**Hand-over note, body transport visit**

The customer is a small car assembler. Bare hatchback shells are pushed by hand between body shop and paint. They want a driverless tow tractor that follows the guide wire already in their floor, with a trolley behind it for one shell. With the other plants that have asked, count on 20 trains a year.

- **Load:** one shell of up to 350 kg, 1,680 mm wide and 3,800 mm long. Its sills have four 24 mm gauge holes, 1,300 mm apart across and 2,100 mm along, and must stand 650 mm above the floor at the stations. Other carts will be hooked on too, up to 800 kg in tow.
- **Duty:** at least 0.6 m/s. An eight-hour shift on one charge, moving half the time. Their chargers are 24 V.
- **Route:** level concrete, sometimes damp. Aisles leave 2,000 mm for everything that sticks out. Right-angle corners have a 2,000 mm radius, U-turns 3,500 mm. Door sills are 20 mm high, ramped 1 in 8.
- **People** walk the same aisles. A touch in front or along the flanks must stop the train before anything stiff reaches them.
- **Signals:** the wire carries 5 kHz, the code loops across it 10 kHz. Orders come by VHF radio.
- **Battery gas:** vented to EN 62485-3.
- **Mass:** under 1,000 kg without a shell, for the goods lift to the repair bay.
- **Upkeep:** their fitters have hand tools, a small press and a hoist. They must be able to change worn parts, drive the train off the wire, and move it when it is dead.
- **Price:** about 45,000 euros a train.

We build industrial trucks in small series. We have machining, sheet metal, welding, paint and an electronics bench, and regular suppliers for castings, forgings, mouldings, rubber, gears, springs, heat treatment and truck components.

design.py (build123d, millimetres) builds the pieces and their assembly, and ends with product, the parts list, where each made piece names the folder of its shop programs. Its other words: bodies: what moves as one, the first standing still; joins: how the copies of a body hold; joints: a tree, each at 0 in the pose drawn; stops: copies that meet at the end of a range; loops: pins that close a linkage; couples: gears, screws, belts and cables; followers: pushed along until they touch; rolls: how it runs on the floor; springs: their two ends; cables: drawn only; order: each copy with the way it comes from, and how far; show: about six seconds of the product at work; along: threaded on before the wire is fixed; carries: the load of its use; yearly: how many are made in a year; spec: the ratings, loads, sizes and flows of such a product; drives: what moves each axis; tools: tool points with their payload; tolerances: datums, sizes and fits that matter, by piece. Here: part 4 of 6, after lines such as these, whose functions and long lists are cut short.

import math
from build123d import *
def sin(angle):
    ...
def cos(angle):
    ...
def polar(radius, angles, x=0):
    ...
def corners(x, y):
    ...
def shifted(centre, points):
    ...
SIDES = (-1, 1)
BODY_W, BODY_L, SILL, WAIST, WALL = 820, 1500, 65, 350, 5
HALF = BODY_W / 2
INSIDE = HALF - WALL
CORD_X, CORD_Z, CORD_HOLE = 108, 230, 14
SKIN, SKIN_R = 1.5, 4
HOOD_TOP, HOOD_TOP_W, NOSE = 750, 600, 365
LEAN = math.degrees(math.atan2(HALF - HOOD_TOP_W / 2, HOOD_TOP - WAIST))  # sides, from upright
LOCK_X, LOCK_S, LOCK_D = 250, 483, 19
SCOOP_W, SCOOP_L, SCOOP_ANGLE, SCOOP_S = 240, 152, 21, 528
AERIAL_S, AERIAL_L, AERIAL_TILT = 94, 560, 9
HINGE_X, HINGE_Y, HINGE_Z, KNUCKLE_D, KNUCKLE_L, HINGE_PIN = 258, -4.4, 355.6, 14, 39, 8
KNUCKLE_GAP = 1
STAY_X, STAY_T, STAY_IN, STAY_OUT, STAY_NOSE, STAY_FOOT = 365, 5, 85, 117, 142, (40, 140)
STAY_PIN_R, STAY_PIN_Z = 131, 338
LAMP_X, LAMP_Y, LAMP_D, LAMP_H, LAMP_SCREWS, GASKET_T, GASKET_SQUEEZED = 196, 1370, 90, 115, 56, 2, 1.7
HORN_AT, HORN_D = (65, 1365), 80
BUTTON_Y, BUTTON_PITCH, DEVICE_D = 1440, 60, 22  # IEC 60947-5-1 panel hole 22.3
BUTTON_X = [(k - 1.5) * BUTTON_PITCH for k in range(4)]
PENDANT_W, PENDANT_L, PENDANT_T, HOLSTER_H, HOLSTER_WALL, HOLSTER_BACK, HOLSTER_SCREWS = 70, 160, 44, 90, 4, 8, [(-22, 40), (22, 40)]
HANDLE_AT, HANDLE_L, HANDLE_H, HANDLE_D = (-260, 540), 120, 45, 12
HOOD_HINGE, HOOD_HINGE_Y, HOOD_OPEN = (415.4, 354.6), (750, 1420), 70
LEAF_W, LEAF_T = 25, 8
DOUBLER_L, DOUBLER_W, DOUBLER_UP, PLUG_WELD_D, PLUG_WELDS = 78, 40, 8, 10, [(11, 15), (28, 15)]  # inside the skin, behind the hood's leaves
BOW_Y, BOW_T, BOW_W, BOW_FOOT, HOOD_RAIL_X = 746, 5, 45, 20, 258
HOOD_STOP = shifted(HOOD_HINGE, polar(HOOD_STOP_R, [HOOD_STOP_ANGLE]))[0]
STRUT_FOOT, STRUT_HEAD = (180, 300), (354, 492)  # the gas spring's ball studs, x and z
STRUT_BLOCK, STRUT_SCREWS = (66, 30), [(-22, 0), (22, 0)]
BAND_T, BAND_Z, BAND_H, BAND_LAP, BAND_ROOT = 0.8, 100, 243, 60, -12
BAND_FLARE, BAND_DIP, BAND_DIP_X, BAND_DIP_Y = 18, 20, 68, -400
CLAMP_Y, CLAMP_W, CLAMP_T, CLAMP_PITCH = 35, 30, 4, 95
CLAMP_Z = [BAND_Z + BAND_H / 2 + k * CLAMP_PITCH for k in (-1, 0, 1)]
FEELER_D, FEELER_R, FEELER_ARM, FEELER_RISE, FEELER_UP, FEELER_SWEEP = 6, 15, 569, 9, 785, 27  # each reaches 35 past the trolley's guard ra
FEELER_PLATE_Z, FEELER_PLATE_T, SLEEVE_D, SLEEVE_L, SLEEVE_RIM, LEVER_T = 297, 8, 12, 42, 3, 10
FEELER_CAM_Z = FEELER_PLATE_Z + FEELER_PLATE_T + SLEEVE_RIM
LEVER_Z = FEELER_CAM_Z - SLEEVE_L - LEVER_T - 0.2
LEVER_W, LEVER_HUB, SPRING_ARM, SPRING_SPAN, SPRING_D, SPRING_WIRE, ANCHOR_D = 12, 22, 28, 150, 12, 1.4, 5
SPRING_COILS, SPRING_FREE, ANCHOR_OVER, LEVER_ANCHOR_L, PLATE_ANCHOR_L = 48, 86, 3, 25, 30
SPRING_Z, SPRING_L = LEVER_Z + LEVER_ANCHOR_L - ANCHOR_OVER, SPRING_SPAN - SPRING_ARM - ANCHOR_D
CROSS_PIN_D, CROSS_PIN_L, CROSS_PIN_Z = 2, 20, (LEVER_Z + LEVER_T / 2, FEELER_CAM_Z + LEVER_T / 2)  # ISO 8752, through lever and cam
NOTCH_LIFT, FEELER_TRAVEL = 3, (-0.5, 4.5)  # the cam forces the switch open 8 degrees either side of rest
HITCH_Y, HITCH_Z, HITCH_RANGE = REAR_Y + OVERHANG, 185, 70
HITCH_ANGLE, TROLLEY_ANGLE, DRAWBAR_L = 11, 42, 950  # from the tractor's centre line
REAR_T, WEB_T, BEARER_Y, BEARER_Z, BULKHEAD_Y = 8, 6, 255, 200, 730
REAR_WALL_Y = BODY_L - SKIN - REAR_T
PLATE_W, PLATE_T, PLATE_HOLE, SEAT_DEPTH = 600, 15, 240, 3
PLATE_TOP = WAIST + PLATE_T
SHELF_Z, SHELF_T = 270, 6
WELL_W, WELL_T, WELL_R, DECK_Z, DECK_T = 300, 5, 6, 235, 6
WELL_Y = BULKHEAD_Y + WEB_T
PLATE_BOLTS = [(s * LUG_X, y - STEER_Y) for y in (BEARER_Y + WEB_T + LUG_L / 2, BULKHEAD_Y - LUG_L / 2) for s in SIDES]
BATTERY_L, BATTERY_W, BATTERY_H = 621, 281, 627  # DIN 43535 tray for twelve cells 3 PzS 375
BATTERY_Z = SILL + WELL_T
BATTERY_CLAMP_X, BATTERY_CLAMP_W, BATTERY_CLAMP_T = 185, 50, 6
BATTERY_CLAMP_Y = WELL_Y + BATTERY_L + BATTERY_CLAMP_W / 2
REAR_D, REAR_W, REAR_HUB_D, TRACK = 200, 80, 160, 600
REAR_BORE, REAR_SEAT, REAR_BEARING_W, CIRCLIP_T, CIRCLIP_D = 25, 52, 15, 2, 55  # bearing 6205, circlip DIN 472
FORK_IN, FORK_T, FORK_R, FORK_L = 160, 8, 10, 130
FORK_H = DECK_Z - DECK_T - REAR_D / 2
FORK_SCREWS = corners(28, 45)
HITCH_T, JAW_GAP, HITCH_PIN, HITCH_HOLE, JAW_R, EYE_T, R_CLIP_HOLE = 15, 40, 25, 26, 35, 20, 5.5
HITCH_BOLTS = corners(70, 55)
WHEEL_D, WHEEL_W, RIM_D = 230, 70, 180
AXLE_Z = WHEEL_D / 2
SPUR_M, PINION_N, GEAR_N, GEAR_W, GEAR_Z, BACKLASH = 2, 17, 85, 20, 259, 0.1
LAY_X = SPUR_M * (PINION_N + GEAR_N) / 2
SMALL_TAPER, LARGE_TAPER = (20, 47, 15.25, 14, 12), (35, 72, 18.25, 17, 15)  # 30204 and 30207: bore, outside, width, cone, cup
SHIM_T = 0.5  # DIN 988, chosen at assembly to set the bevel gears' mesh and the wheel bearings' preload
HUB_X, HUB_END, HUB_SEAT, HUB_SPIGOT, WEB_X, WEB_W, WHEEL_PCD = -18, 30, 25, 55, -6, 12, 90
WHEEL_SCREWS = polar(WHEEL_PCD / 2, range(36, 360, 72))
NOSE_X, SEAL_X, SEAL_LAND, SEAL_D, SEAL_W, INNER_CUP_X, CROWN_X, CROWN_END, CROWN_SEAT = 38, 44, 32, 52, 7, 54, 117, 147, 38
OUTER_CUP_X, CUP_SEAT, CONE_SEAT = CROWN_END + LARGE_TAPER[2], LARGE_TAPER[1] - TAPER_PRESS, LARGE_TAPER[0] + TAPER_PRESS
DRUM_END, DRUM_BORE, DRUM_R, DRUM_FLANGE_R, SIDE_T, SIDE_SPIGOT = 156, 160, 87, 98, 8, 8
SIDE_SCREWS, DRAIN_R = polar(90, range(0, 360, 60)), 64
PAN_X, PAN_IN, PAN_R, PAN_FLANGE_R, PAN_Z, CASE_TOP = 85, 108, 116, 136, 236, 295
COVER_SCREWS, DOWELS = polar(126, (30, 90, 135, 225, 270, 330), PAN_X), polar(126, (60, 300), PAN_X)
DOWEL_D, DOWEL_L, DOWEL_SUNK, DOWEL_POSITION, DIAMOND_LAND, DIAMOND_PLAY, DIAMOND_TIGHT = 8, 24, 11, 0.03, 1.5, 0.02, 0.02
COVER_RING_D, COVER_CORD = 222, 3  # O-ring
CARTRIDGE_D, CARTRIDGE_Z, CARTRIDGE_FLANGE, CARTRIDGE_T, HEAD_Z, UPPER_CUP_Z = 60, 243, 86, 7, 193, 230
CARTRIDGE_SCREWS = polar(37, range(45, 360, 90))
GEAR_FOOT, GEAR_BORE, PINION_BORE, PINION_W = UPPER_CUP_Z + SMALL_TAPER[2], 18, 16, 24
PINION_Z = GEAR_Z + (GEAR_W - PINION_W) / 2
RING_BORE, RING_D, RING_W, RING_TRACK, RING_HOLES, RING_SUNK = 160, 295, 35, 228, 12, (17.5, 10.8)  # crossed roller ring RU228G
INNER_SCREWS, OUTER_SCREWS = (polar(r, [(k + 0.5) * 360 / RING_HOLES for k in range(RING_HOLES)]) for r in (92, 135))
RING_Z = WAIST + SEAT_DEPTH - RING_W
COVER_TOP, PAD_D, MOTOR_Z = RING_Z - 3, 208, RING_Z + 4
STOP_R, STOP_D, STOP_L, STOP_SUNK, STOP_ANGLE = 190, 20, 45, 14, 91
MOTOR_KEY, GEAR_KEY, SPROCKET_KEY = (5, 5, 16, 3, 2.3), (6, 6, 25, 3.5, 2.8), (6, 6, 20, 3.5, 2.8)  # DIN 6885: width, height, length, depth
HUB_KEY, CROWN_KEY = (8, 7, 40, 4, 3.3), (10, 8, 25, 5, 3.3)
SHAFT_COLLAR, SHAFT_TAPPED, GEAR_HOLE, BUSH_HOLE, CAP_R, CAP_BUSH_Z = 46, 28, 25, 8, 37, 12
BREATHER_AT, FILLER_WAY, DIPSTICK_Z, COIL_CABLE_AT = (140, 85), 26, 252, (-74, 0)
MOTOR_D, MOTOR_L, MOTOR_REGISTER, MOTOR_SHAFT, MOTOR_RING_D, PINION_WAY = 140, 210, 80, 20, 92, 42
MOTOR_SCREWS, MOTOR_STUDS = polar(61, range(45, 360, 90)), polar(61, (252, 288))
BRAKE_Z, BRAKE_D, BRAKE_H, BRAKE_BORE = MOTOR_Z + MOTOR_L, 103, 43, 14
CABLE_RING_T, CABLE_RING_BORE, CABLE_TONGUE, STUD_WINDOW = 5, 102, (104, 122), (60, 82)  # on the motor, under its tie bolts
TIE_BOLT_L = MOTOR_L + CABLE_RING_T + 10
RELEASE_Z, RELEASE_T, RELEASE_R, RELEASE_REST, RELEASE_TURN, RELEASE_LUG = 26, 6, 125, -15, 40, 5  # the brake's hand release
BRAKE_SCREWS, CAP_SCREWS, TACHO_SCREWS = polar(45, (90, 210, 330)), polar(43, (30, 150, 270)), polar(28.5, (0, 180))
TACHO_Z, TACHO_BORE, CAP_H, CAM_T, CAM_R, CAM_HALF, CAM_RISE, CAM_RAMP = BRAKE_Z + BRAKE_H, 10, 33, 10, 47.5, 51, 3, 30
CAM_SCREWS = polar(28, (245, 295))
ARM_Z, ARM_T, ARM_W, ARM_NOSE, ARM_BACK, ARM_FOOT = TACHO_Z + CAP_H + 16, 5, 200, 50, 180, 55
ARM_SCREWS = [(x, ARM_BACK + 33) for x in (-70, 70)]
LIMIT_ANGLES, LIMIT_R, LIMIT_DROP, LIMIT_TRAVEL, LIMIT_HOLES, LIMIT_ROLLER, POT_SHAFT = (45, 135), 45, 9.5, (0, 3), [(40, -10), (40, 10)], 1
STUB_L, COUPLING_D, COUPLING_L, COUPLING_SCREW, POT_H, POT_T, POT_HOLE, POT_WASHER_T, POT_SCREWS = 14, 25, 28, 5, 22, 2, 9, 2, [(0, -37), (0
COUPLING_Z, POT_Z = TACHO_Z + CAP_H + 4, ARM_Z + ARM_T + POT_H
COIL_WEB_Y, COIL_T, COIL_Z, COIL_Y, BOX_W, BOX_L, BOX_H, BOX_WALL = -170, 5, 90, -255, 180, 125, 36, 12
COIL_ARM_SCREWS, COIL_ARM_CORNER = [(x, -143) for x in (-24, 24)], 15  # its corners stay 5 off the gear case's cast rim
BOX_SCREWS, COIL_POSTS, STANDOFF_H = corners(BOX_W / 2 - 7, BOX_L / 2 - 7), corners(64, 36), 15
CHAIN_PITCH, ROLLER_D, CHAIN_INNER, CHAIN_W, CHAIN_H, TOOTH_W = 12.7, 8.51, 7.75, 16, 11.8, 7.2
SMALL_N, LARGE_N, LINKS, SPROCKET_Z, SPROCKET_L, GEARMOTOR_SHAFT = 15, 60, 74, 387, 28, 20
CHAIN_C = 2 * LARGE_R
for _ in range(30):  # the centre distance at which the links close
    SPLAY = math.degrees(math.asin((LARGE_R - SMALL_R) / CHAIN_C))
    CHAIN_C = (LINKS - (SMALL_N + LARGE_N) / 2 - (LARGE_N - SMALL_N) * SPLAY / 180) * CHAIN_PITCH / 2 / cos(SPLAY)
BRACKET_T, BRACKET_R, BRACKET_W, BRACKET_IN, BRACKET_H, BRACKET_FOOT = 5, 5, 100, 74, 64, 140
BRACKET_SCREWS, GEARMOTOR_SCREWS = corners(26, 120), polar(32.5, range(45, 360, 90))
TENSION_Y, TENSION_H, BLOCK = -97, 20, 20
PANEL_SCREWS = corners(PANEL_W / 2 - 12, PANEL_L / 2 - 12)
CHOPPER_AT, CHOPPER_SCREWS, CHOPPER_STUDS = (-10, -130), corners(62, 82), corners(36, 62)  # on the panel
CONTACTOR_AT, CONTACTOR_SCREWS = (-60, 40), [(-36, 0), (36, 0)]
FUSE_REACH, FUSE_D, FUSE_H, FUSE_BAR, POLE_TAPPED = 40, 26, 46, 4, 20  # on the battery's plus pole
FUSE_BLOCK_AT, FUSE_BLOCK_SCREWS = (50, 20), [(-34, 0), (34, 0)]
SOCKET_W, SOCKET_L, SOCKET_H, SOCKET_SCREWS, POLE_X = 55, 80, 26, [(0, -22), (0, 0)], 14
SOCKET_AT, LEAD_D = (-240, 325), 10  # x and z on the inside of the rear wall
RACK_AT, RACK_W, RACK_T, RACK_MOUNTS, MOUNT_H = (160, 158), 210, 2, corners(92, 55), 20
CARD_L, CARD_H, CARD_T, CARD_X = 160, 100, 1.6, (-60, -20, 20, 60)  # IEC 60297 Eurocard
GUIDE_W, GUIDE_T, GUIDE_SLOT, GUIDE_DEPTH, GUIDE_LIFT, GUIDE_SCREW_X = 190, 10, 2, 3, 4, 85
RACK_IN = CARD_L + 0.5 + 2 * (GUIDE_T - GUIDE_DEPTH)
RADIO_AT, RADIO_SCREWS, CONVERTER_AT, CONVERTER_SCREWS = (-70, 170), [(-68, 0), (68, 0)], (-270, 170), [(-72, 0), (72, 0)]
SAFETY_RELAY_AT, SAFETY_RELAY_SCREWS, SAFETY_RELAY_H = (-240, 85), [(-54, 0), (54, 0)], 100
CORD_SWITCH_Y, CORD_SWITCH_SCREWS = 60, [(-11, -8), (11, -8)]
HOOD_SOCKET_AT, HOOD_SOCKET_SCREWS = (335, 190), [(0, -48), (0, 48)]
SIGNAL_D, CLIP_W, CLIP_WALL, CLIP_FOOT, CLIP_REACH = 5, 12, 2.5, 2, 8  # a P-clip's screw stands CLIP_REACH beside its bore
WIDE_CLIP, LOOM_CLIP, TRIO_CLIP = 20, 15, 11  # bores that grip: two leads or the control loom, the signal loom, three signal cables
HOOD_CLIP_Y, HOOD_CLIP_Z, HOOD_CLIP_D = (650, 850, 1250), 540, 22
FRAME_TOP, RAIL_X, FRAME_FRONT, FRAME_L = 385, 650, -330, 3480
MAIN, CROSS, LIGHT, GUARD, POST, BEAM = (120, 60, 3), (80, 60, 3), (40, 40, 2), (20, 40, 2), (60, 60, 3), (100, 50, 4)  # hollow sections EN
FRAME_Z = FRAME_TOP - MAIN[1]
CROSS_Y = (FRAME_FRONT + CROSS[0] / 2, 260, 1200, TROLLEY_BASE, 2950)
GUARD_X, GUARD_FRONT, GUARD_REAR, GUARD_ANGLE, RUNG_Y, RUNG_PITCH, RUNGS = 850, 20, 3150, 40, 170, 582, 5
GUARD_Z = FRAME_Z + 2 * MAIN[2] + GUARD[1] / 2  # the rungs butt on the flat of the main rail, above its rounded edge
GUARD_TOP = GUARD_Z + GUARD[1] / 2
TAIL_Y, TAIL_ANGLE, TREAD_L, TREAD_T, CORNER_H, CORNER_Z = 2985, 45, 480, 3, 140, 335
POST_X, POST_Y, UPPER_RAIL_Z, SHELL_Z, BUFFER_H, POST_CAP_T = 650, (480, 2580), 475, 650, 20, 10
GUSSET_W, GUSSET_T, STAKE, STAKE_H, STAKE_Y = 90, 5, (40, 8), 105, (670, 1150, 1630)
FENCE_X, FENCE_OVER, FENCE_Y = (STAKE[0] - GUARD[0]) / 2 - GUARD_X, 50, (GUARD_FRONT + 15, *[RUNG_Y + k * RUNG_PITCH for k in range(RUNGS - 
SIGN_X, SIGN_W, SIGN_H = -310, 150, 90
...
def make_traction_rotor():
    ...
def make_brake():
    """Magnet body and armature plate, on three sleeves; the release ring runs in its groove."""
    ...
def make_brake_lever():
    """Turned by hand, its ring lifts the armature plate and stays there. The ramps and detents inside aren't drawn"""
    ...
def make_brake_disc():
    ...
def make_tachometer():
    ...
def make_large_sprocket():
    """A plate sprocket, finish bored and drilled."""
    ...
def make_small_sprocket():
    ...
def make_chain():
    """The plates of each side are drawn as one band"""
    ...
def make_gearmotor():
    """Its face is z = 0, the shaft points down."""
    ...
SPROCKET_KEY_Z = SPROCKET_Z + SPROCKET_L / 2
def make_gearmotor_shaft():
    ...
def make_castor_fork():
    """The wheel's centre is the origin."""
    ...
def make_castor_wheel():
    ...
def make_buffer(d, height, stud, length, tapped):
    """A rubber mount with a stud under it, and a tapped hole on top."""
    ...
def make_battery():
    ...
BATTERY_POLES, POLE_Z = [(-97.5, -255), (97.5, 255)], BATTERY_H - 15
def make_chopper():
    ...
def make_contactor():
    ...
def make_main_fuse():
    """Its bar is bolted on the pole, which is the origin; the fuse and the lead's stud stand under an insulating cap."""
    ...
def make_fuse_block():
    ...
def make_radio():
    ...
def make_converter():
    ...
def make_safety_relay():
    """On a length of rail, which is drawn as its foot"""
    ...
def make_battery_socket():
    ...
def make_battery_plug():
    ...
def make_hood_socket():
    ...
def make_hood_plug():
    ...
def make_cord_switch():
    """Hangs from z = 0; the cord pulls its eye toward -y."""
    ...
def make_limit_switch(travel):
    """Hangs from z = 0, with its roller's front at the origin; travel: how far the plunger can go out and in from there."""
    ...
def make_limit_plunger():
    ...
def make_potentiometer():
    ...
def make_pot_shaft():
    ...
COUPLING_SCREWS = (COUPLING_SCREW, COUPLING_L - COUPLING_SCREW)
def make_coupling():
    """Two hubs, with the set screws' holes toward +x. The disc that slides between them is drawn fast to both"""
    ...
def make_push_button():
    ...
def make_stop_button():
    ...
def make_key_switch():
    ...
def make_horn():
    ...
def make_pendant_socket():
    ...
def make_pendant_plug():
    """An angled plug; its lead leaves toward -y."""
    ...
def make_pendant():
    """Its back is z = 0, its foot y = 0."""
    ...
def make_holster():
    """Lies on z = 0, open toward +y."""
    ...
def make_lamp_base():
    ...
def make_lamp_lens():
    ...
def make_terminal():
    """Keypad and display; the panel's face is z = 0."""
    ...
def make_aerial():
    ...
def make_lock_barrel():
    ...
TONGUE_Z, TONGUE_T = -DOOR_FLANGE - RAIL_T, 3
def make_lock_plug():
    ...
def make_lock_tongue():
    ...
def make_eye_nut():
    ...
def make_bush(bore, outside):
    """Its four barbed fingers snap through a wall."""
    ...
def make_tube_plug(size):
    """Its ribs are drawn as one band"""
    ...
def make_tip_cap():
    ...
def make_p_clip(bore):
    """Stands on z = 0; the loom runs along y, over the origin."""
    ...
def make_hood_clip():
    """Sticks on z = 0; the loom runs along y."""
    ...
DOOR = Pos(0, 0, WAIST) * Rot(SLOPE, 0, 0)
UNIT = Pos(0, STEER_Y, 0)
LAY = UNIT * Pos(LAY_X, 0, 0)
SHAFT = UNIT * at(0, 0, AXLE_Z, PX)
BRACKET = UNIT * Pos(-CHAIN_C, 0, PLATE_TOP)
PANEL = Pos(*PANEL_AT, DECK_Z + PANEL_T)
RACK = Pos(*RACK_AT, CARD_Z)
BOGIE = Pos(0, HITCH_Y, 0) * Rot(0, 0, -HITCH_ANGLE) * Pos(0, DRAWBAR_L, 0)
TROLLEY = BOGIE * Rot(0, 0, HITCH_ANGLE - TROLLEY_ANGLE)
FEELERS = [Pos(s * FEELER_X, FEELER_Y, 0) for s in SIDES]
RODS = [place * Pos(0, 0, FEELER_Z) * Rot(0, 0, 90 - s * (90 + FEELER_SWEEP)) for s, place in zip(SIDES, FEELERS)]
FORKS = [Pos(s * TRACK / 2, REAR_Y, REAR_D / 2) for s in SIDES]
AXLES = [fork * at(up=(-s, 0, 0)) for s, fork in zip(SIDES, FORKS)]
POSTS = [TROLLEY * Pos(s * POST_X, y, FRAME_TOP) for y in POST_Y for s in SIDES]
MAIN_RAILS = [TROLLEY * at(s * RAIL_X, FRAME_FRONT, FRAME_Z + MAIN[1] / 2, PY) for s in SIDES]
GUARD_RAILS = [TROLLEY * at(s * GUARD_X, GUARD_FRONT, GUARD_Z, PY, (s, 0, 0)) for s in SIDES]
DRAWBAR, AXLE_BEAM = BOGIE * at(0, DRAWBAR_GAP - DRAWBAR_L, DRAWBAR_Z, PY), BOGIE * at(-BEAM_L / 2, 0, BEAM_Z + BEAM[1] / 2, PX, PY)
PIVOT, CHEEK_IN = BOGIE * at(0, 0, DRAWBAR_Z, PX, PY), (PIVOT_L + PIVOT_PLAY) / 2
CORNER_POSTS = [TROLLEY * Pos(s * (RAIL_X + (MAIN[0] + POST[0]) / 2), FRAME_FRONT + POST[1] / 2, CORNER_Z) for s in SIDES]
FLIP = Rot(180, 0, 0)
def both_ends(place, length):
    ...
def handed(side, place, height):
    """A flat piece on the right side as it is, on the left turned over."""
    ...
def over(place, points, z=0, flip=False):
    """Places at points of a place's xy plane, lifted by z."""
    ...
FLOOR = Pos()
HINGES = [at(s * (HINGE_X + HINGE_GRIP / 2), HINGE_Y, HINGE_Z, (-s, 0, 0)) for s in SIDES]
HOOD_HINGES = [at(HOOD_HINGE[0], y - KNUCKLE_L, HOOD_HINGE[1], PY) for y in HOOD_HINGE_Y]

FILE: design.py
LEAF_REACH, HINGE_UP = (KNUCKLE_D + LEAF_W) / 2, (HOOD_HINGE[1] - WAIST) * cos(LEAN) - (HOOD_HINGE[0] - HALF) * sin(LEAN)
LEAVES = [*[at(HALF, y - KNUCKLE_L / 2, HOOD_HINGE[1] - LEAF_REACH, PX, PY) for y in HOOD_HINGE_Y], *[on_hood_side(y + KNUCKLE_GAP + KNUCKLE_L / 2, WAIST + (HINGE_UP + LEAF_REACH) * cos(LEAN)) for y in HOOD_HINGE_Y]]
STRUT_ENDS = [at(a[0], STRUT_Y, a[1], PY, (b[0] - a[0], 0, b[1] - a[1])) for a, b in ((STRUT_FOOT, STRUT_HEAD), (STRUT_HEAD, STRUT_FOOT))]
HANDLE = at(HANDLE_AT[0], BODY_L, HANDLE_AT[1], PY)
LOCKS = [DOOR * Pos(s * LOCK_X, LOCK_S, 0) for s in SIDES]
LAMPS = [Pos(s * LAMP_X, LAMP_Y, HOOD_TOP) for s in SIDES]
BUTTONS = [Pos(x, BUTTON_Y, HOOD_TOP) for x in BUTTON_X]
HORN = Pos(*HORN_AT, HOOD_TOP)
SIDE_COVER = UNIT * at(DRUM_END, 0, AXLE_Z, PX, PY)
COIL_BOX = UNIT * Pos(0, COIL_Y, COIL_Z)
BATTERY = Pos(0, WELL_Y + BATTERY_L / 2, BATTERY_Z)
HITCH = Pos(0, HITCH_Y, HITCH_Z)
GUIDES = [RACK * Rot(0, 0, a) * at(0, RACK_IN / 2 - GUIDE_T, 0, NY) for a in (0, 180)]
CARDS = [RACK * at(x - CARD_T / 2, 0, CARD_H / 2, PX, PY) for x in CARD_X]
WHEEL_BEARINGS = [SHAFT * Pos(0, 0, INNER_CUP_X), SHAFT * Pos(0, 0, OUTER_CUP_X) * FLIP]
PINION_BEARINGS = [LAY * Pos(0, 0, HEAD_Z + SMALL_TAPER[2]) * FLIP, LAY * Pos(0, 0, UPPER_CUP_Z)]
REAR_BEARINGS = [axle * Pos(0, 0, z) for axle in AXLES for z in (-REAR_W / 2, REAR_W / 2 - REAR_BEARING_W)]
LIMITS = [UNIT * Pos(0, 0, ARM_Z) * place for place in LIMIT_PLACES]
LEVERS = [place * Rot(0, 0, 90 + s * (90 - FEELER_SWEEP)) for s, place in zip(SIDES, FEELERS)]
FEELER_SWITCHES = [place * ROLLER_AT * Pos(0, 0, FEELER_PLATE_Z + FEELER_PLATE_T) * FLIP for place in LEVERS]
SPRINGS = [place * at(SPRING_ARM + ANCHOR_D / 2, 0, SPRING_Z, PX) for place in LEVERS]
CABLE_RING, SENSOR_ARM, DRIVE_PLATE = (UNIT * Pos(0, 0, z) for z in (BRAKE_Z, PLATE_TOP, WAIST))
CLIPS = [(bore, base * place) for base, clips in ((CABLE_RING, RING_CLIPS), (SENSOR_ARM, ARM_CLIPS), (DRIVE_PLATE, PLATE_CLIPS), (PANEL, PANEL_CLIPS)) for bore, place in clips]
HOOD_CLIPS = [at(hood_inside(HOOD_CLIP_Z), y, HOOD_CLIP_Z, (-cos(LEAN), 0, -sin(LEAN)), (sin(LEAN), 0, -cos(LEAN))) for y in HOOD_CLIP_Y]
SOCKET = at(SOCKET_AT[0], REAR_WALL_Y, SOCKET_AT[1], NY)
MINUS_POLE, PLUS_POLE = over(BATTERY, BATTERY_POLES, POLE_Z)
DOUBLERS = [on_hood_side(y, WAIST + DOUBLER_UP * cos(LEAN)) * Pos(0, 0, -SKIN) for y in (STRUT_Y, BODY_L - SKIN - DOUBLER_L)]
PENDANT = HOLSTER * Pos(0, HOLSTER_WALL, HOLSTER_BACK)
COUPLING = UNIT * Pos(0, 0, COUPLING_Z)
TENSION_X = -BRACKET_W / 2 - 13 - BLOCK


if __name__ == "__main__":
    screws = {}
    cap = lambda d, length: screws.get((d, length)) or screws.setdefault((d, length), make_cap_screw(d, length))
    side_wall, stop_pin, knuckle, hinge_pin, e_clip, clamp_bar = make_side_wall(), make_stop_pin(), make_knuckle(), make_hinge_pin(), make_e_clip(6, 12, 0.7), make_clamp_bar()
    band_screw, cam_screw, cord_bush, cord_switch = make_button_screw(5, 10), make_button_screw(4, 16), make_bush(8, CORD_HOLE), make_cord_switch()
    plate_lug, plate_bolt, hinge_leaf, ball_stud, pot_washer = make_plate_lug(), make_hex_bolt(10, 25, 16, 6.4), make_hinge_leaf(), make_ball_stud(), make_washer(5.3, 15, POT_WASHER_T)
    lock_barrel, lock_plug, lock_tongue, lock_nut, tongue_screw = make_lock_barrel(), make_lock_plug(), make_lock_tongue(), make_nut(LOCK_D, 24, 4), make_button_screw(5, 10)
    lamp_gasket, lamp_base, lamp_lens, push_button, stop_button, ring_nut = make_lamp_gasket(), make_lamp_base(), make_lamp_lens(), make_push_button(), make_stop_button(), make_nut(DEVICE_D, 27, 5)
    feeler, feeler_plate, feeler_sleeve, feeler_lever, feeler_spring, tip_cap = make_feeler(), make_feeler_plate(), make_feeler_sleeve(), make_feeler_lever(), make_feeler_spring(), make_tip_cap()
    feeler_cam, cross_pin, short_anchor, long_anchor, feeler_switch = make_feeler_cam(), make_spring_pin(CROSS_PIN_D, CROSS_PIN_L), make_anchor(LEVER_ANCHOR_L), make_anchor(PLATE_ANCHOR_L), make_limit_switch(FEELER_TRAVEL)
    fork, rear_hub, rear_tyre, rear_axle, inner_spacer, outer_spacer = make_fork(), make_rear_hub(), make_tyre(REAR_D, REAR_HUB_D, REAR_W), make_rear_axle(), make_inner_spacer(), make_outer_spacer()
    bearing_outer, bearing_inner, circlip, axle_washer, axle_nut = make_bearing_outer(), make_bearing_inner(), make_circlip(), make_washer(21, 37, 3), make_nut(20, 30, 18, 6)
    hitch_jaw, hitch_bolt, hitch_nut = make_hitch_jaw(), make_hex_bolt(12, 40, 18, 7.5), make_nut(12, 18, 10.8, 3.6)
    large_cup, large_cone, small_cup, small_cone = make_taper_cup(*LARGE_TAPER), make_taper_cone(*LARGE_TAPER), make_taper_cup(*SMALL_TAPER), make_taper_cone(*SMALL_TAPER)
    motor_key, standoff, limit_switch, washer_8 = make_key(PINION_BORE, MOTOR_KEY), make_nut(3, 5.5, STANDOFF_H), make_limit_switch(LIMIT_TRAVEL), make_washer(8.4, 16, 1.6)
    p_clips = {bore: make_p_clip(bore) for bore in (WIDE_CLIP, LOOM_CLIP, TRIO_CLIP)}
    rack_mount, card_guide, card_retainer, cable_bush = make_buffer(20, MOUNT_H, 6, 8, 10), make_card_guide(), make_card_retainer(), make_bush(5.5, BUSH_HOLE)
    limit_plunger, hinge_doubler, door_stay, hood_clip = make_limit_plunger(), make_hinge_doubler(), make_door_stay(), make_hood_clip()
    washer_4, washer_5, washer_6, wheel_shim, coupling_screw = make_washer(4.3, 9, 0.8), make_washer(5.3, 10, 1), make_washer(6.4, 17, 3), make_washer(56.1, 71.8, SHIM_T), make_set_screw(4, 8)
    rail_plug, guard_plug, beam_plug, drawbar_plug = (make_tube_plug(size) for size in (MAIN, GUARD, BEAM, POST))
    main_rail, cross_member, guard_rail, guard_nose, rung, post, upper_rail, leg = make_main_rail(), make_cross_member(), make_guard_rail(), make_guard_nose(), make_rung(), make_post(), make_upper_rail(), make_leg()
    post_cap, body_pad, castor_pad, castor_fork, castor_wheel = make_post_cap(), make_washer(BODY_PIN - 0.2, 50, BUFFER_H), make_castor_pad(), make_castor_fork(), make_castor_wheel()
    pivot_cheek, guard_tail, corner_post, tread_plate, post_gusset, stake, body_pin = make_pivot_cheek(), make_guard_tail(), make_corner_post(), make_tread_plate(), make_post_gusset(), make_stake(), make_body_pin()
    assembly = Compound(children=[
        *[at(x, 0, 0, PX, PY) * side_wall for x in (-HALF, INSIDE)],  # Side wall
        at(0, WALL, 0, NY) * make_front_wall(),  # Front wall-1
        at(0, REAR_WALL_Y + REAR_T, 0, NY) * make_rear_wall(),  # Rear wall-1
        at(0, WELL_Y, 0, NY) * make_bulkhead(),  # Bulkhead-1
        at(0, BEARER_Y + WEB_T, 0, NY) * make_bearer(),  # Bearer-1
        DRIVE_PLATE * make_drive_plate(),  # Drive plate-1
        *[p * plate_lug for p in over(UNIT, PLATE_BOLTS, WAIST - PLATE_T)],  # Plate lug
        *[p * plate_bolt for p in over(UNIT, PLATE_BOLTS, PLATE_TOP)],  # Plate bolt
        Pos(0, 0, SHELF_Z - SHELF_T) * make_shelf(),  # Shelf-1
        Pos(0, WELL_Y, SILL) * make_battery_well(),  # Battery well-1
        Pos(0, 0, DECK_Z - DECK_T) * make_power_deck(),  # Power deck-1
        Pos(0, 0, DECK_Z - DECK_T) * make_wheel_deck(),  # Wheel deck-1
        *[p * stop_pin for p in over(UNIT, STEERING_STOPS, PLATE_TOP - STOP_L)],  # Stop pin
        UNIT * Pos(STOP_R, 0, COVER_TOP - STOP_SUNK) * stop_pin,  # Stop pin-3
        TROLLEY * Pos(0, TURNTABLE_STOP_Y, FRAME_Z - STOP_L) * stop_pin,  # Stop pin-4
        *[at(s * INSIDE, HINGE_Y + STAY_PIN_R * cos(STAY_PIN_ANGLE), STAY_PIN_Z, (-s, 0, 0)) * stop_pin for s in SIDES],  # Stop pin
        at(HOOD_STOP[0], STRUT_Y, HOOD_STOP[1], NY) * stop_pin,  # Stop pin-7

        Pos(0, 0, WAIST) * make_hood(),  # Hood-1
        at(0, BODY_L, 0, NY) * make_rear_panel(),  # Rear panel-1
        DOOR * Pos(0, 0, TONGUE_Z) * make_lock_rail(),  # Lock rail-1
        at(0, STRUT_Y, 0, NY) * make_hood_bow(),  # Hood bow-1
        at(HOOD_RAIL_X, STRUT_Y, HOOD_TOP - SKIN - LIGHT[1] / 2, PY) * make_hood_rail(),  # Hood rail-1
        HANDLE * make_handle(),  # Handle-1
        *[p * cap(6, 10) for p in over(HANDLE, HANDLE_SCREWS, -SKIN, True)],  # Handle screw
        STRUT_ENDS[0] * make_strut_rod(),  # Gas spring rod-1
        STRUT_ENDS[1] * make_strut_tube(),  # Gas spring tube-1
        *[p * ball_stud for p in STRUT_ENDS],  # Ball stud
        STRUT_ENDS[1] * Pos(0, 0, -BOW_T) * FLIP * make_nut(6, 10, 5.2, 1.8),  # Stud nut-1
        at(STRUT_FOOT[0], WELL_Y, STRUT_FOOT[1], PY) * make_strut_block(),  # Strut block-1
        *[at(x, BULKHEAD_Y, z, NY) * cap(6, 16) for x, z in shifted(STRUT_FOOT, STRUT_SCREWS)],  # Block screw
        DOOR * make_door(),  # Door-1
        DOOR * Pos(0, SCOOP_S, 0) * Rot(-SCOOP_ANGLE, 0, 0) * make_scoop(),  # Scoop-1
        *[at(x, HINGE_Y, HINGE_Z, PX, PY) * door_stay for x in (-STAY_X - STAY_T, STAY_X)],  # Door stay
        *[p * Pos(0, 0, z) * knuckle for pair in (HINGES, HOOD_HINGES) for z in (0, KNUCKLE_L + KNUCKLE_GAP) for p in pair],  # Knuckle
        *[p * hinge_leaf for p in LEAVES],  # Hinge leaf
        *[p * hinge_doubler for p in DOUBLERS],  # Hinge doubler
        *[p * hinge_pin for p in HINGES + HOOD_HINGES],  # Hinge pin
        *[p * Pos(0, 0, HINGE_GRIP) * Rot(0, 0, 180) * e_clip for p in HINGES + HOOD_HINGES],  # Hinge clip
        *[p * lock_barrel for p in LOCKS],  # Lock barrel
        *[p * lock_plug for p in LOCKS],  # Lock plug
        *[p * Pos(0, 0, -SKIN) * FLIP * lock_nut for p in LOCKS],  # Lock nut
        *[p * lock_tongue for p in LOCKS],  # Lock tongue
        *[p * Pos(0, 0, TONGUE_Z - TONGUE_T) * FLIP * tongue_screw for p in LOCKS],  # Tongue screw
        DOOR * Pos(0, AERIAL_S, 0) * make_aerial(),  # Aerial-1
        DOOR * Pos(0, AERIAL_S, -SKIN) * FLIP * make_nut(10, 16, 5),  # Aerial nut-1
        *[p * lamp_gasket for p in LAMPS],  # Lamp gasket
        *[p * Pos(0, 0, GASKET_SQUEEZED) * lamp_base for p in LAMPS],  # Lamp base
        *[p * Pos(0, 0, GASKET_SQUEEZED) * lamp_lens for p in LAMPS],  # Lamp lens
        *[q * cap(5, 12) for p in LAMPS for q in over(p, polar(LAMP_SCREWS / 2, (0, 180)), -SKIN, True)],  # Lamp screw
        *[p * push_button for p in BUTTONS[:2]],  # Push button
        *[p * stop_button for p in (BUTTONS[2], SIDE_STOP)],  # Stop button
        BUTTONS[3] * make_key_switch(),  # Key switch-1
        HORN * make_horn(),  # Horn-1
        *[p * Pos(0, 0, -SKIN) * FLIP * ring_nut for p in (*BUTTONS, HORN, SIDE_STOP, PENDANT_SOCKET)],  # Ring nut
        TERMINAL * make_terminal(),  # Terminal-1
        *[p * cap(4, 8) for p in over(TERMINAL, TERMINAL_SCREWS, -SKIN, True)],  # Terminal screw
        PENDANT_SOCKET * make_pendant_socket(),  # Pendant socket-1
        PENDANT_SOCKET * make_pendant_plug(),  # Pendant plug-1
        HOLSTER * make_holster(),  # Holster-1
        *[p * cap(4, 8) for p in over(HOLSTER, HOLSTER_SCREWS, -SKIN, True)],  # Holster screw
        PENDANT * make_pendant(),  # Pendant-1
        *[p * hood_clip for p in HOOD_CLIPS],  # Hood clip

        Pos(0, 0, BAND_Z) * make_band(),  # Band-1
        Pos(0, 0, BAND_Z + BAND_H) * Rot(0, 180, 0) * make_top_edging(),  # Top edging-1
        Pos(0, 0, BAND_Z) * make_skirt(),  # Skirt-1
        *[at(s * (HALF + BAND_T), CLAMP_Y, CLAMP_Z[1], (s, 0, 0)) * clamp_bar for s in SIDES],  # Clamp bar
        *[at(s * (HALF + BAND_T + CLAMP_T), CLAMP_Y, z, (s, 0, 0)) * band_screw for s in SIDES for z in CLAMP_Z],  # Band screw
        at(0, BAND_DIP_Y, CORD_Z, NY) * make_button_screw(6, 10),  # Eye screw-1
        at(0, BAND_DIP_Y + BAND_T, CORD_Z, PY, PZ) * make_eye_nut(),  # Eye nut-1
        *[at(s * CORD_X, 0, CORD_Z, PY) * cord_bush for s in SIDES],  # Cord bush
        *[Pos(s * CORD_X, CORD_SWITCH_Y, SHELF_Z - SHELF_T) * cord_switch for s in SIDES],  # Cord switch
        *[p * washer_5 for p in over(FLOOR, CORD_SCREWS, SHELF_Z)],  # Cord switch washer
        *[p * cap(5, 16) for p in over(FLOOR, CORD_SCREWS, SHELF_Z + 1)],  # Cord switch screw

        *[handed(s, p * Pos(0, 0, FEELER_PLATE_Z), FEELER_PLATE_T) * feeler_plate for s, p in zip(SIDES, FEELERS)],  # Feeler plate
        *[p * Pos(0, 0, FEELER_CAM_Z - SLEEVE_RIM) * feeler_sleeve for p in FEELERS],  # Feeler sleeve
        *[p * feeler for p in RODS],  # Feeler
        *[p * Pos(FEELER_ELBOW[0], 0, FEELER_ELBOW[1] + FEELER_UP) * tip_cap for p in RODS],  # Tip cap
        *[p * Pos(0, 0, FEELER_CAM_Z) * feeler_cam for p in LEVERS],  # Feeler cam
        *[p * Pos(0, 0, LEVER_Z) * feeler_lever for p in LEVERS],  # Feeler lever
        *[p * at(0, 0, z, PY, PZ) * cross_pin for z in CROSS_PIN_Z for p in LEVERS],  # Cross pin
        *[p * Pos(SPRING_ARM, 0, LEVER_Z) * short_anchor for p in LEVERS],  # Lever anchor
        *[p * Pos(SPRING_SPAN, 0, SPRING_Z - ANCHOR_OVER + PLATE_ANCHOR_L) * FLIP * long_anchor for p in LEVERS],  # Plate anchor
        *[p * feeler_spring for p in SPRINGS],  # Feeler spring
        *[p * feeler_switch for p in FEELER_SWITCHES],  # Feeler switch
        *[p * limit_plunger for p in FEELER_SWITCHES],  # Feeler plunger
        *[q * cap(4, 16) for p in FEELER_SWITCHES for q in over(p, LIMIT_HOLES, FEELER_PLATE_T)],  # Feeler switch screw

        *[p * fork for p in FORKS],  # Fork
        *[q * cap(8, 16) for p in FORKS for q in over(p, FORK_SCREWS, FORK_H + DECK_T)],  # Fork screw
        *[p * rear_hub for p in AXLES],  # Rear hub
        *[p * rear_tyre for p in AXLES],  # Rear tyre
        *[p * bearing_outer for p in REAR_BEARINGS],  # Rear bearing outer
        *[p * bearing_inner for p in REAR_BEARINGS],  # Rear bearing inner
        *[p * Pos(0, 0, z) * circlip for p in AXLES for z in (REAR_BEARING_W - REAR_W / 2, REAR_W / 2 - REAR_BEARING_W - CIRCLIP_T)],  # Circlip
        *[p * Pos(0, 0, REAR_BEARING_W - REAR_W / 2) * inner_spacer for p in AXLES],  # Inner spacer
        *[p * Pos(0, 0, z) * outer_spacer for p in AXLES for z in (-FORK_IN / 2, REAR_W / 2)],  # Outer spacer
        *[p * Pos(0, 0, -AXLE_GRIP / 2) * rear_axle for p in AXLES],  # Rear axle
        *[p * Pos(0, 0, AXLE_GRIP / 2) * axle_washer for p in AXLES],  # Axle washer
        *[p * Pos(0, 0, AXLE_GRIP / 2 + 3) * axle_nut for p in AXLES],  # Axle nut
        at(0, BODY_L - SKIN, HITCH_Z, PY) * make_hitch_plate(),  # Hitch plate-1
        *[HITCH * Pos(0, 0, z) * hitch_jaw for z in (-JAW_GAP / 2 - HITCH_T, JAW_GAP / 2)],  # Hitch jaw
        *[p * make_jaw_post() for p in over(HITCH, HITCH_STOPS)],  # Jaw post
        *[at(x, BODY_L - SKIN + HITCH_T, HITCH_Z + z, PY) * hitch_bolt for x, z in HITCH_BOLTS],  # Hitch bolt
        *[at(x, REAR_WALL_Y, HITCH_Z + z, NY) * hitch_nut for x, z in HITCH_BOLTS],  # Hitch nut
        HITCH * Pos(0, 0, HITCH_GRIP / 2) * make_hitch_pin(),  # Hitch pin-1
        HITCH * Pos(0, 0, -HITCH_GRIP / 2 - 8) * make_r_clip_clip(),  # Hitch clip-1

        UNIT * make_gear_case(),  # Gear case-1
        LAY * Pos(0, 0, CARTRIDGE_Z) * make_cartridge(),  # Cartridge-1
        *[p * cap(6, 16) for p in over(LAY, CARTRIDGE_SCREWS, CARTRIDGE_Z + CARTRIDGE_T)],  # Cartridge screw

        *[p * small_cup for p in PINION_BEARINGS],  # Pinion bearing cup
        *[p * small_cone for p in PINION_BEARINGS],  # Pinion bearing cone
        LAY * Pos(0, 0, AXLE_Z) * make_bevel_pinion(),  # Bevel pinion-1
        LAY * Pos(0, 0, HEAD_Z - SHIM_T) * make_washer(20.1, 28, SHIM_T),  # Pinion shim-1
        LAY * Pos(0, 0, GEAR_KEY_Z) * make_key(GEAR_BORE, GEAR_KEY),  # Gear key-1
        LAY * Pos(0, 0, GEAR_Z) * make_spur_gear(),  # Spur gear-1
        LAY * Pos(0, 0, GEAR_Z + GEAR_W) * make_nut(16, 24, 8),  # Gear nut-1
        SHAFT * Pos(0, 0, SEAL_X) * make_shaft_seal(SEAL_LAND, SEAL_D),  # Wheel seal-1
        *[p * Pos(0, 0, -SHIM_T) * wheel_shim for p in WHEEL_BEARINGS],  # Wheel shim
        *[p * large_cup for p in WHEEL_BEARINGS],  # Wheel bearing cup
        *[p * large_cone for p in WHEEL_BEARINGS],  # Wheel bearing cone
        SHAFT * make_wheel_shaft(),  # Wheel shaft-1
        SHAFT * Pos(0, 0, CROWN_KEY_X) * make_key(CROWN_SEAT, CROWN_KEY),  # Crown key-1
        SHAFT * Pos(0, 0, LAY_X) * make_crown_wheel(),  # Crown wheel-1
        SIDE_COVER * make_side_cover(),  # Side cover-1
        SIDE_COVER * Pos(0, 0, -3.85) * make_o_ring(SIDE_GROOVE, 2.5),  # Side seal-1
        *[p * cap(6, 16) for p in over(SIDE_COVER, SIDE_SCREWS, SIDE_T)],  # Side screw
        SIDE_COVER * Pos(0, -DRAIN_R, SIDE_T) * make_plug(6),  # Drain plug-1
        SHAFT * Pos(0, 0, HUB_KEY_X) * make_key(HUB_SEAT, HUB_KEY),  # Hub key-1
        SHAFT * make_wheel_hub(),  # Wheel hub-1
        SHAFT * Pos(0, 0, HUB_X) * FLIP * make_washer(10.5, 40, 4),  # Hub washer-1
        SHAFT * Pos(0, 0, HUB_X - 4) * FLIP * cap(10, 25),  # Hub screw-1
        SHAFT * make_drive_rim(),  # Drive rim-1
        SHAFT * make_tyre(WHEEL_D, RIM_D, WHEEL_W),  # Drive tyre-1
        *[p * cap(10, 25) for p in over(SHAFT, WHEEL_SCREWS, WEB_X - WEB_W, True)],  # Wheel screw
        UNIT * Pos(0, 0, CASE_TOP) * make_gear_cover(),  # Gear cover-1
        UNIT * Pos(PAN_X, 0, CASE_TOP + 0.8) * make_o_ring(COVER_RING_D, COVER_CORD),  # Cover seal-1
        UNIT * Pos(*DOWELS[0], CASE_TOP - DOWEL_SUNK) * make_dowel(DOWEL_D, DOWEL_L),  # Cover dowel-1
        UNIT * Pos(*DOWELS[1], CASE_TOP - DOWEL_SUNK) * make_diamond_pin(),  # Diamond pin-1
        *[p * cap(8, 25) for p in over(UNIT, COVER_SCREWS, COVER_TOP - COVER_SUNK[1])],  # Cover screw
        UNIT * Pos(*BREATHER_AT, COVER_TOP) * make_plug(16, COVER_TOP - DIPSTICK_Z),  # Breather-1
        UNIT * Pos(0, 0, MOTOR_Z - 0.8) * make_o_ring(MOTOR_RING_D, COVER_CORD),  # Motor seal-1
        UNIT * Pos(0, 0, MOTOR_Z) * make_traction_motor(),  # Traction motor-1
        UNIT * Pos(0, 0, MOTOR_Z) * make_traction_rotor(),  # Traction rotor-1
        CABLE_RING * make_cable_ring(),  # Cable ring-1
        *[p * cap(6, TIE_BOLT_L) for p in over(CABLE_RING, MOTOR_SCREWS, CABLE_RING_T)],  # Motor screw
        *[UNIT * Pos((d - PINION_BORE) / 2, 0, z) * motor_key for d, z in ((PINION_BORE, PINION_KEY_Z), (BRAKE_BORE, BRAKE_KEY_Z))],  # Motor key
        UNIT * Pos(0, 0, PINION_Z) * make_motor_pinion(),  # Motor pinion-1
        UNIT * Pos(0, 0, PINION_Z) * FLIP * make_washer(5.3, 25, 1.5),  # Pinion washer-1
        UNIT * Pos(0, 0, PINION_Z - 1.5) * FLIP * cap(5, 12),  # Pinion screw-1
        UNIT * Pos(0, 0, BRAKE_Z) * make_brake(),  # Brake-1
        UNIT * Pos(0, 0, BRAKE_Z) * make_brake_disc(),  # Brake disc-1
        UNIT * Pos(0, 0, BRAKE_Z + RELEASE_Z) * Rot(0, 0, RELEASE_REST) * make_brake_lever(),  # Brake lever-1
        *[p * cap(5, 45) for p in over(UNIT, BRAKE_SCREWS, TACHO_Z - 6)],  # Brake screw
        UNIT * Pos(0, 0, TACHO_Z) * make_tachometer(),  # Tachometer-1
        UNIT * Pos(0, 0, TACHO_Z + 1) * make_collar(TACHO_BORE, 16, 21, 3, 17),  # Tachometer hub-1
        UNIT * at(TACHO_BORE / 2 + 3, 0, TACHO_Z + 18, PX) * make_set_screw(3, 3),  # Hub set screw-1
        *[p * cap(3, 8) for p in over(UNIT, TACHO_SCREWS, TACHO_Z + 2)],  # Tachometer screw
        UNIT * Pos(0, 0, TACHO_Z) * make_tacho_cap(),  # Tacho cap-1
        *[p * cap(4, 12) for p in over(UNIT, CAP_SCREWS, TACHO_Z + 5)],  # Cap screw
        UNIT * Pos(0, 0, TACHO_Z + CAP_H) * make_limit_cam(),  # Limit cam-1
        *[p * cam_screw for p in over(UNIT, CAM_SCREWS, TACHO_Z + CAP_H + CAM_T)],  # Cam screw
        UNIT * Pos(0, 0, COIL_Z) * make_coil_arm(),  # Coil arm-1
        *[p * cap(8, 20) for p in over(UNIT, COIL_ARM_SCREWS, CASE_TOP - COIL_T, True)],  # Coil arm screw
        *[p * standoff for p in over(COIL_BOX, COIL_POSTS, -STANDOFF_H)],  # Standoff
        *[p * cap(3, 10) for p in over(COIL_BOX, COIL_POSTS, COIL_T)],  # Standoff screw
        COIL_BOX * Pos(0, 0, -STANDOFF_H) * FLIP * make_coil_board(),  # Coil board-1
        *[p * cap(3, 6) for p in over(COIL_BOX, COIL_POSTS, -STANDOFF_H - CARD_T, True)],  # Board screw
        *[p * cable_bush for p in (UNIT * at(0, -CAP_R, TACHO_Z + CAP_BUSH_Z, PY), COIL_BOX * at(*COIL_GLAND_AT, COIL_T, NZ))],  # Cable bush
        COIL_BOX * make_coil_box(),  # Coil box-1
        *[p * cap(4, 16) for p in over(COIL_BOX, BOX_SCREWS, COIL_T)],  # Box screw

        UNIT * Pos(0, 0, RING_Z) * make_slewing_outer(),  # Slewing ring outer-1
        UNIT * Pos(0, 0, RING_Z) * make_slewing_inner(),  # Slewing ring inner-1
        *[p * cap(10, 35) for p in over(UNIT, OUTER_SCREWS, RING_Z + RING_SUNK[1], True)],  # Outer race screw
        UNIT * Pos(0, 0, RING_Z + RING_W) * make_sprocket_spacer(),  # Sprocket spacer-1
        UNIT * Pos(0, 0, SPROCKET_Z) * make_large_sprocket(),  # Large sprocket-1
        *[p * cap(10, 90) for p in over(UNIT, INNER_SCREWS, SPROCKET_Z + TOOTH_W)],  # Inner race screw
        UNIT * Pos(-CHAIN_C, 0, SPROCKET_Z + TOOTH_W / 2) * make_chain(),  # Chain-1
        BRACKET * make_steering_bracket(),  # Steering bracket-1
        *[p * washer_8 for p in over(BRACKET, BRACKET_SCREWS, BRACKET_T)],  # Bracket washer
        *[p * cap(8, 20) for p in over(BRACKET, BRACKET_SCREWS, BRACKET_T + 1.6)],  # Bracket screw
        BRACKET * Pos((BLOCK - BRACKET_W) / 2 + 5, TENSION_Y, BRACKET_T) * make_tension_lug(),  # Tension lug-1
        BRACKET * Pos(TENSION_X + BLOCK / 2, TENSION_Y, 0) * make_tension_anchor(),  # Tension anchor-1
        BRACKET * at(TENSION_X, TENSION_Y, TENSION_H, NX) * cap(8, 55),  # Tension screw-1
        BRACKET * Pos(0, 0, BRACKET_H) * make_gearmotor(),  # Steering motor-1
        BRACKET * Pos(0, 0, BRACKET_H) * make_gearmotor_shaft(),  # Steering shaft-1
        *[p * cap(6, 16) for p in over(BRACKET, GEARMOTOR_SCREWS, BRACKET_H - BRACKET_T, True)],  # Steering motor screw
        UNIT * Pos(-CHAIN_C, 0, SPROCKET_KEY_Z) * make_key(GEARMOTOR_SHAFT, SPROCKET_KEY),  # Sprocket key-1
        UNIT * Pos(-CHAIN_C, 0, SPROCKET_Z) * make_small_sprocket(),  # Small sprocket-1
        UNIT * at(-CHAIN_C - GEARMOTOR_SHAFT / 2 - 12, 0, SPROCKET_Z + 19, NX) * make_set_screw(6, 12),  # Sprocket screw-1
        SENSOR_ARM * make_sensor_arm(),  # Sensor arm-1
        *[p * cap(8, 16) for p in over(UNIT, ARM_SCREWS, PLATE_TOP + ARM_T)],  # Arm screw
        UNIT * Pos(0, 0, ARM_Z + ARM_T) * make_pot_bracket(),  # Pot bracket-1
        *[p * pot_washer for p in over(UNIT, POT_SCREWS, ARM_Z + ARM_T + POT_T)],  # Pot bracket washer
        *[p * cap(5, 10) for p in over(UNIT, POT_SCREWS, ARM_Z + ARM_T + POT_T + POT_WASHER_T)],  # Pot bracket screw
        UNIT * Pos(0, 0, POT_Z) * make_potentiometer(),  # Potentiometer-1
        UNIT * Pos(0, 0, POT_Z) * make_pot_shaft(),  # Potentiometer shaft-1
        UNIT * Pos(0, 0, POT_Z - POT_T) * FLIP * make_nut(10, 16, 5),  # Potentiometer nut-1
        COUPLING * make_coupling(),  # Coupling-1
        *[COUPLING * at(POT_SHAFT / 2 + 8 - sunk, 0, z, PX) * coupling_screw for z, sunk in zip(COUPLING_SCREWS, (0.02, 0))],  # Coupling screw
        *[p * limit_switch for p in LIMITS],  # Limit switch
        *[p * limit_plunger for p in LIMITS],  # Limit plunger
        *[q * washer_4 for p in LIMITS for q in over(p, LIMIT_HOLES, ARM_T)],  # Limit washer
        *[q * cap(4, 12) for p in LIMITS for q in over(p, LIMIT_HOLES, ARM_T + 0.8)],  # Limit screw

        BATTERY * make_battery(),  # Battery-1
        PLUS_POLE * make_main_fuse(),  # Main fuse-1
        PLUS_POLE * Pos(0, 0, FUSE_BAR) * make_hex_bolt(10, 20, 16, 6.4),  # Pole bolt-1
        Pos(0, BATTERY_CLAMP_Y, DECK_Z) * make_battery_clamp(),  # Battery clamp-1
        *[Pos(s * BATTERY_CLAMP_X, BATTERY_CLAMP_Y, DECK_Z + BATTERY_CLAMP_T) * washer_6 for s in SIDES],  # Clamp washer
        *[Pos(s * BATTERY_CLAMP_X, BATTERY_CLAMP_Y, DECK_Z + BATTERY_CLAMP_T + 3) * cap(6, 16) for s in SIDES],  # Clamp screw
        PANEL * make_power_panel(),  # Power panel-1
        *[p * cap(6, 16) for p in over(PANEL, PANEL_SCREWS)],  # Panel screw
        PANEL * Pos(CHOPPER_AT) * make_chopper(),  # Chopper-1
        PANEL * Pos(CONTACTOR_AT) * make_contactor(),  # Contactor-1
        PANEL * Pos(FUSE_BLOCK_AT) * make_fuse_block(),  # Fuse block-1
        SOCKET * make_battery_socket(),  # Battery socket-1
        SOCKET * make_battery_plug(),  # Battery plug-1
        *[p * washer_5 for p in over(SOCKET, SOCKET_SCREWS, SOCKET_H)],  # Socket washer
        *[p * cap(5, 35) for p in over(SOCKET, SOCKET_SCREWS, SOCKET_H + 1)],  # Socket screw
        Pos(*SAFETY_RELAY_AT, SHELF_Z) * make_safety_relay(),  # Safety relay-1
        Pos(*RADIO_AT, SHELF_Z) * make_radio(),  # Radio-1
        Pos(*CONVERTER_AT, SHELF_Z) * make_converter(),  # Converter-1
        Pos(*HOOD_SOCKET_AT, SHELF_Z) * make_hood_socket(),  # Hood socket-1
        Pos(*HOOD_SOCKET_AT, SHELF_Z) * make_hood_plug(),  # Hood plug-1
        *[p * cap(5, 12) for p in over(PANEL, PANEL_M5, 4)],  # Unit screw
        *[p * cap(5, 10) for p in over(FLOOR, SHELF_M5, SHELF_Z + 4)],  # Shelf screw
        *[p * rack_mount for p in over(RACK, RACK_MOUNTS, -RACK_T - MOUNT_H)],  # Rack mount
        RACK * make_rack_tray(),  # Rack tray-1
        *[p * cap(6, 10) for p in over(RACK, RACK_MOUNTS)],  # Rack screw
        *[p * card_guide for p in GUIDES],  # Card guide
        *[q * cap(4, 10) for p in GUIDES for q in over(p, GUIDE_SCREWS, -GUIDE_T - RACK_T, True)],  # Guide screw
        CARDS[0] * make_steering_card(),  # Steering card-1
        CARDS[1] * make_stop_card(),  # Stop card-1
        CARDS[2] * make_processor_card(),  # Processor card-1
        CARDS[3] * make_guidance_card(),  # Guidance card-1
        *[RACK * Pos(0, s * (RACK_IN - GUIDE_T) / 2, CARD_H) * card_retainer for s in SIDES],  # Card retainer
        *[p * cap(4, 12) for p in over(RACK, corners(GUIDE_SCREW_X, (RACK_IN - GUIDE_T) / 2), CARD_H + RACK_T)],  # Retainer screw
        *[p * p_clips[bore] for bore, p in CLIPS if bore == WIDE_CLIP],  # Wide clip
        *[p * p_clips[bore] for bore, p in CLIPS if bore == LOOM_CLIP],  # Loom clip
        *[p * p_clips[bore] for bore, p in CLIPS if bore == TRIO_CLIP],  # Trio clip
        *[p * Pos(0, 0, CLIP_FOOT) * cap(5, 8) for p in clip_screws(CLIPS)],  # Clip screw

        BOGIE * Pos(0, -DRAWBAR_L, HITCH_Z - JAW_GAP / 2) * make_tow_eye(),  # Tow eye-1
        DRAWBAR * make_drawbar(),  # Drawbar-1
        *[p * drawbar_plug for p in both_ends(DRAWBAR, DRAWBAR_TUBE_L)],  # Drawbar plug
        PIVOT * Pos(0, 0, -PIVOT_L / 2) * make_pivot_sleeve(),  # Pivot sleeve-1
        *[PIVOT * Pos(0, 0, z) * pivot_cheek for z in (-CHEEK_IN - CHEEK_T, CHEEK_IN)],  # Pivot cheek
        PIVOT * Pos(0, 0, -CHEEK_IN - CHEEK_T) * make_pivot_pin(),  # Pivot pin-1
        PIVOT * Pos(0, 0, PIVOT_GRIP - CHEEK_IN - CHEEK_T) * Rot(0, 0, 180) * make_e_clip(12, 23, 1.3),  # Pivot clip-1
        AXLE_BEAM * make_axle_beam(),  # Axle beam-1
        *[p * beam_plug for p in both_ends(AXLE_BEAM, BEAM_L)],  # Beam plug
        BOGIE * Pos(0, 0, BEAM_Z + BEAM[1]) * make_turntable(),  # Turntable-1
        BOGIE * Pos(0, 0, BEAM_Z + BEAM[1]) * make_king_pin(),  # King pin-1
        BOGIE * Pos(0, 0, BEAM_Z + BEAM[1] + TURNTABLE_T) * make_wear_disc(),  # Wear disc-1
        BOGIE * Pos(0, 0, BEAM_Z + BEAM[1] + KING_PIN_L) * make_washer(21, 60, 4),  # King washer-1
        BOGIE * Pos(0, 0, BEAM_Z + BEAM[1] + KING_PIN_L + 4) * axle_nut,  # King nut-1
        TROLLEY * Pos(0, 0, FRAME_Z - TURNTABLE_T) * make_bolster(),  # Bolster-1
        TROLLEY * Pos(0, 0, FRAME_Z) * make_king_bush(),  # King bush-1
        *[p * main_rail for p in MAIN_RAILS],  # Main rail
        *[q * rail_plug for p in MAIN_RAILS for q in both_ends(p, FRAME_L)],  # Rail plug
        *[TROLLEY * at(-CROSS_L / 2, y, FRAME_Z + CROSS[1] / 2, PX, PY) * cross_member for y in CROSS_Y],  # Cross member
        *[TROLLEY * at(s * (RAIL_X + MAIN[0] / 2), RUNG_Y + k * RUNG_PITCH, GUARD_Z, (s, 0, 0)) * rung for s in SIDES for k in range(RUNGS)],  # Rung
        *[p * guard_rail for p in GUARD_RAILS],  # Guard rail
        *[both_ends(p, GUARD_REAR - GUARD_FRONT)[1] * guard_plug for p in GUARD_RAILS],  # Guard plug
        *[TROLLEY * at(s * (RAIL_X + MAIN[0] / 2), GUARD_FRONT - GUARD_NOSE_L * cos(GUARD_ANGLE), GUARD_Z, (s * sin(GUARD_ANGLE), cos(GUARD_ANGLE), 0), (s * cos(GUARD_ANGLE), -sin(GUARD_ANGLE), 0)) * guard_nose for s in SIDES],  # Guard nose
        *[TROLLEY * at(s * (GUARD_X - GUARD[0] / 2), TAIL_Y, GUARD_Z, (-s * cos(TAIL_ANGLE), sin(TAIL_ANGLE), 0), (s * sin(TAIL_ANGLE), cos(TAIL_ANGLE), 0)) * guard_tail for s in SIDES],  # Guard tail
        *[TROLLEY * Pos(s * (RAIL_X + (MAIN[0] + TREAD_W) / 2), RUNG_Y + (RUNGS - 1) * RUNG_PITCH + (TREAD_L - LIGHT[0]) / 2, GUARD_TOP) * tread_plate for s in SIDES],  # Tread plate
        *[p * corner_post for p in CORNER_POSTS],  # Corner post
        *[both_ends(p, CORNER_H)[1] * drawbar_plug for p in CORNER_POSTS],  # Corner plug
        TROLLEY * at(SIGN_X, CROSS_Y[0], FRAME_TOP, NY) * make_number_plate(),  # Number plate-1
        *[p * post for p in POSTS],  # Post
        *[p * at(0, s * POST[1] / 2, 0, (0, s, 0), (-s, 0, 0)) * post_gusset for p, s in zip(POSTS, (-1, -1, 1, 1))],  # Post gusset
        *[TROLLEY * at(s * POST_X, POST_Y[0] + POST[0] / 2, UPPER_RAIL_Z, PY) * upper_rail for s in SIDES],  # Upper rail
        *[TROLLEY * Pos(s * POST_X, y, UPPER_RAIL_Z + LIGHT[1] / 2) * stake for s in SIDES for y in STAKE_Y],  # Stake
        *[TROLLEY * Pos(FENCE_X, y, GUARD_TOP) * stake for y in FENCE_Y],  # Stake
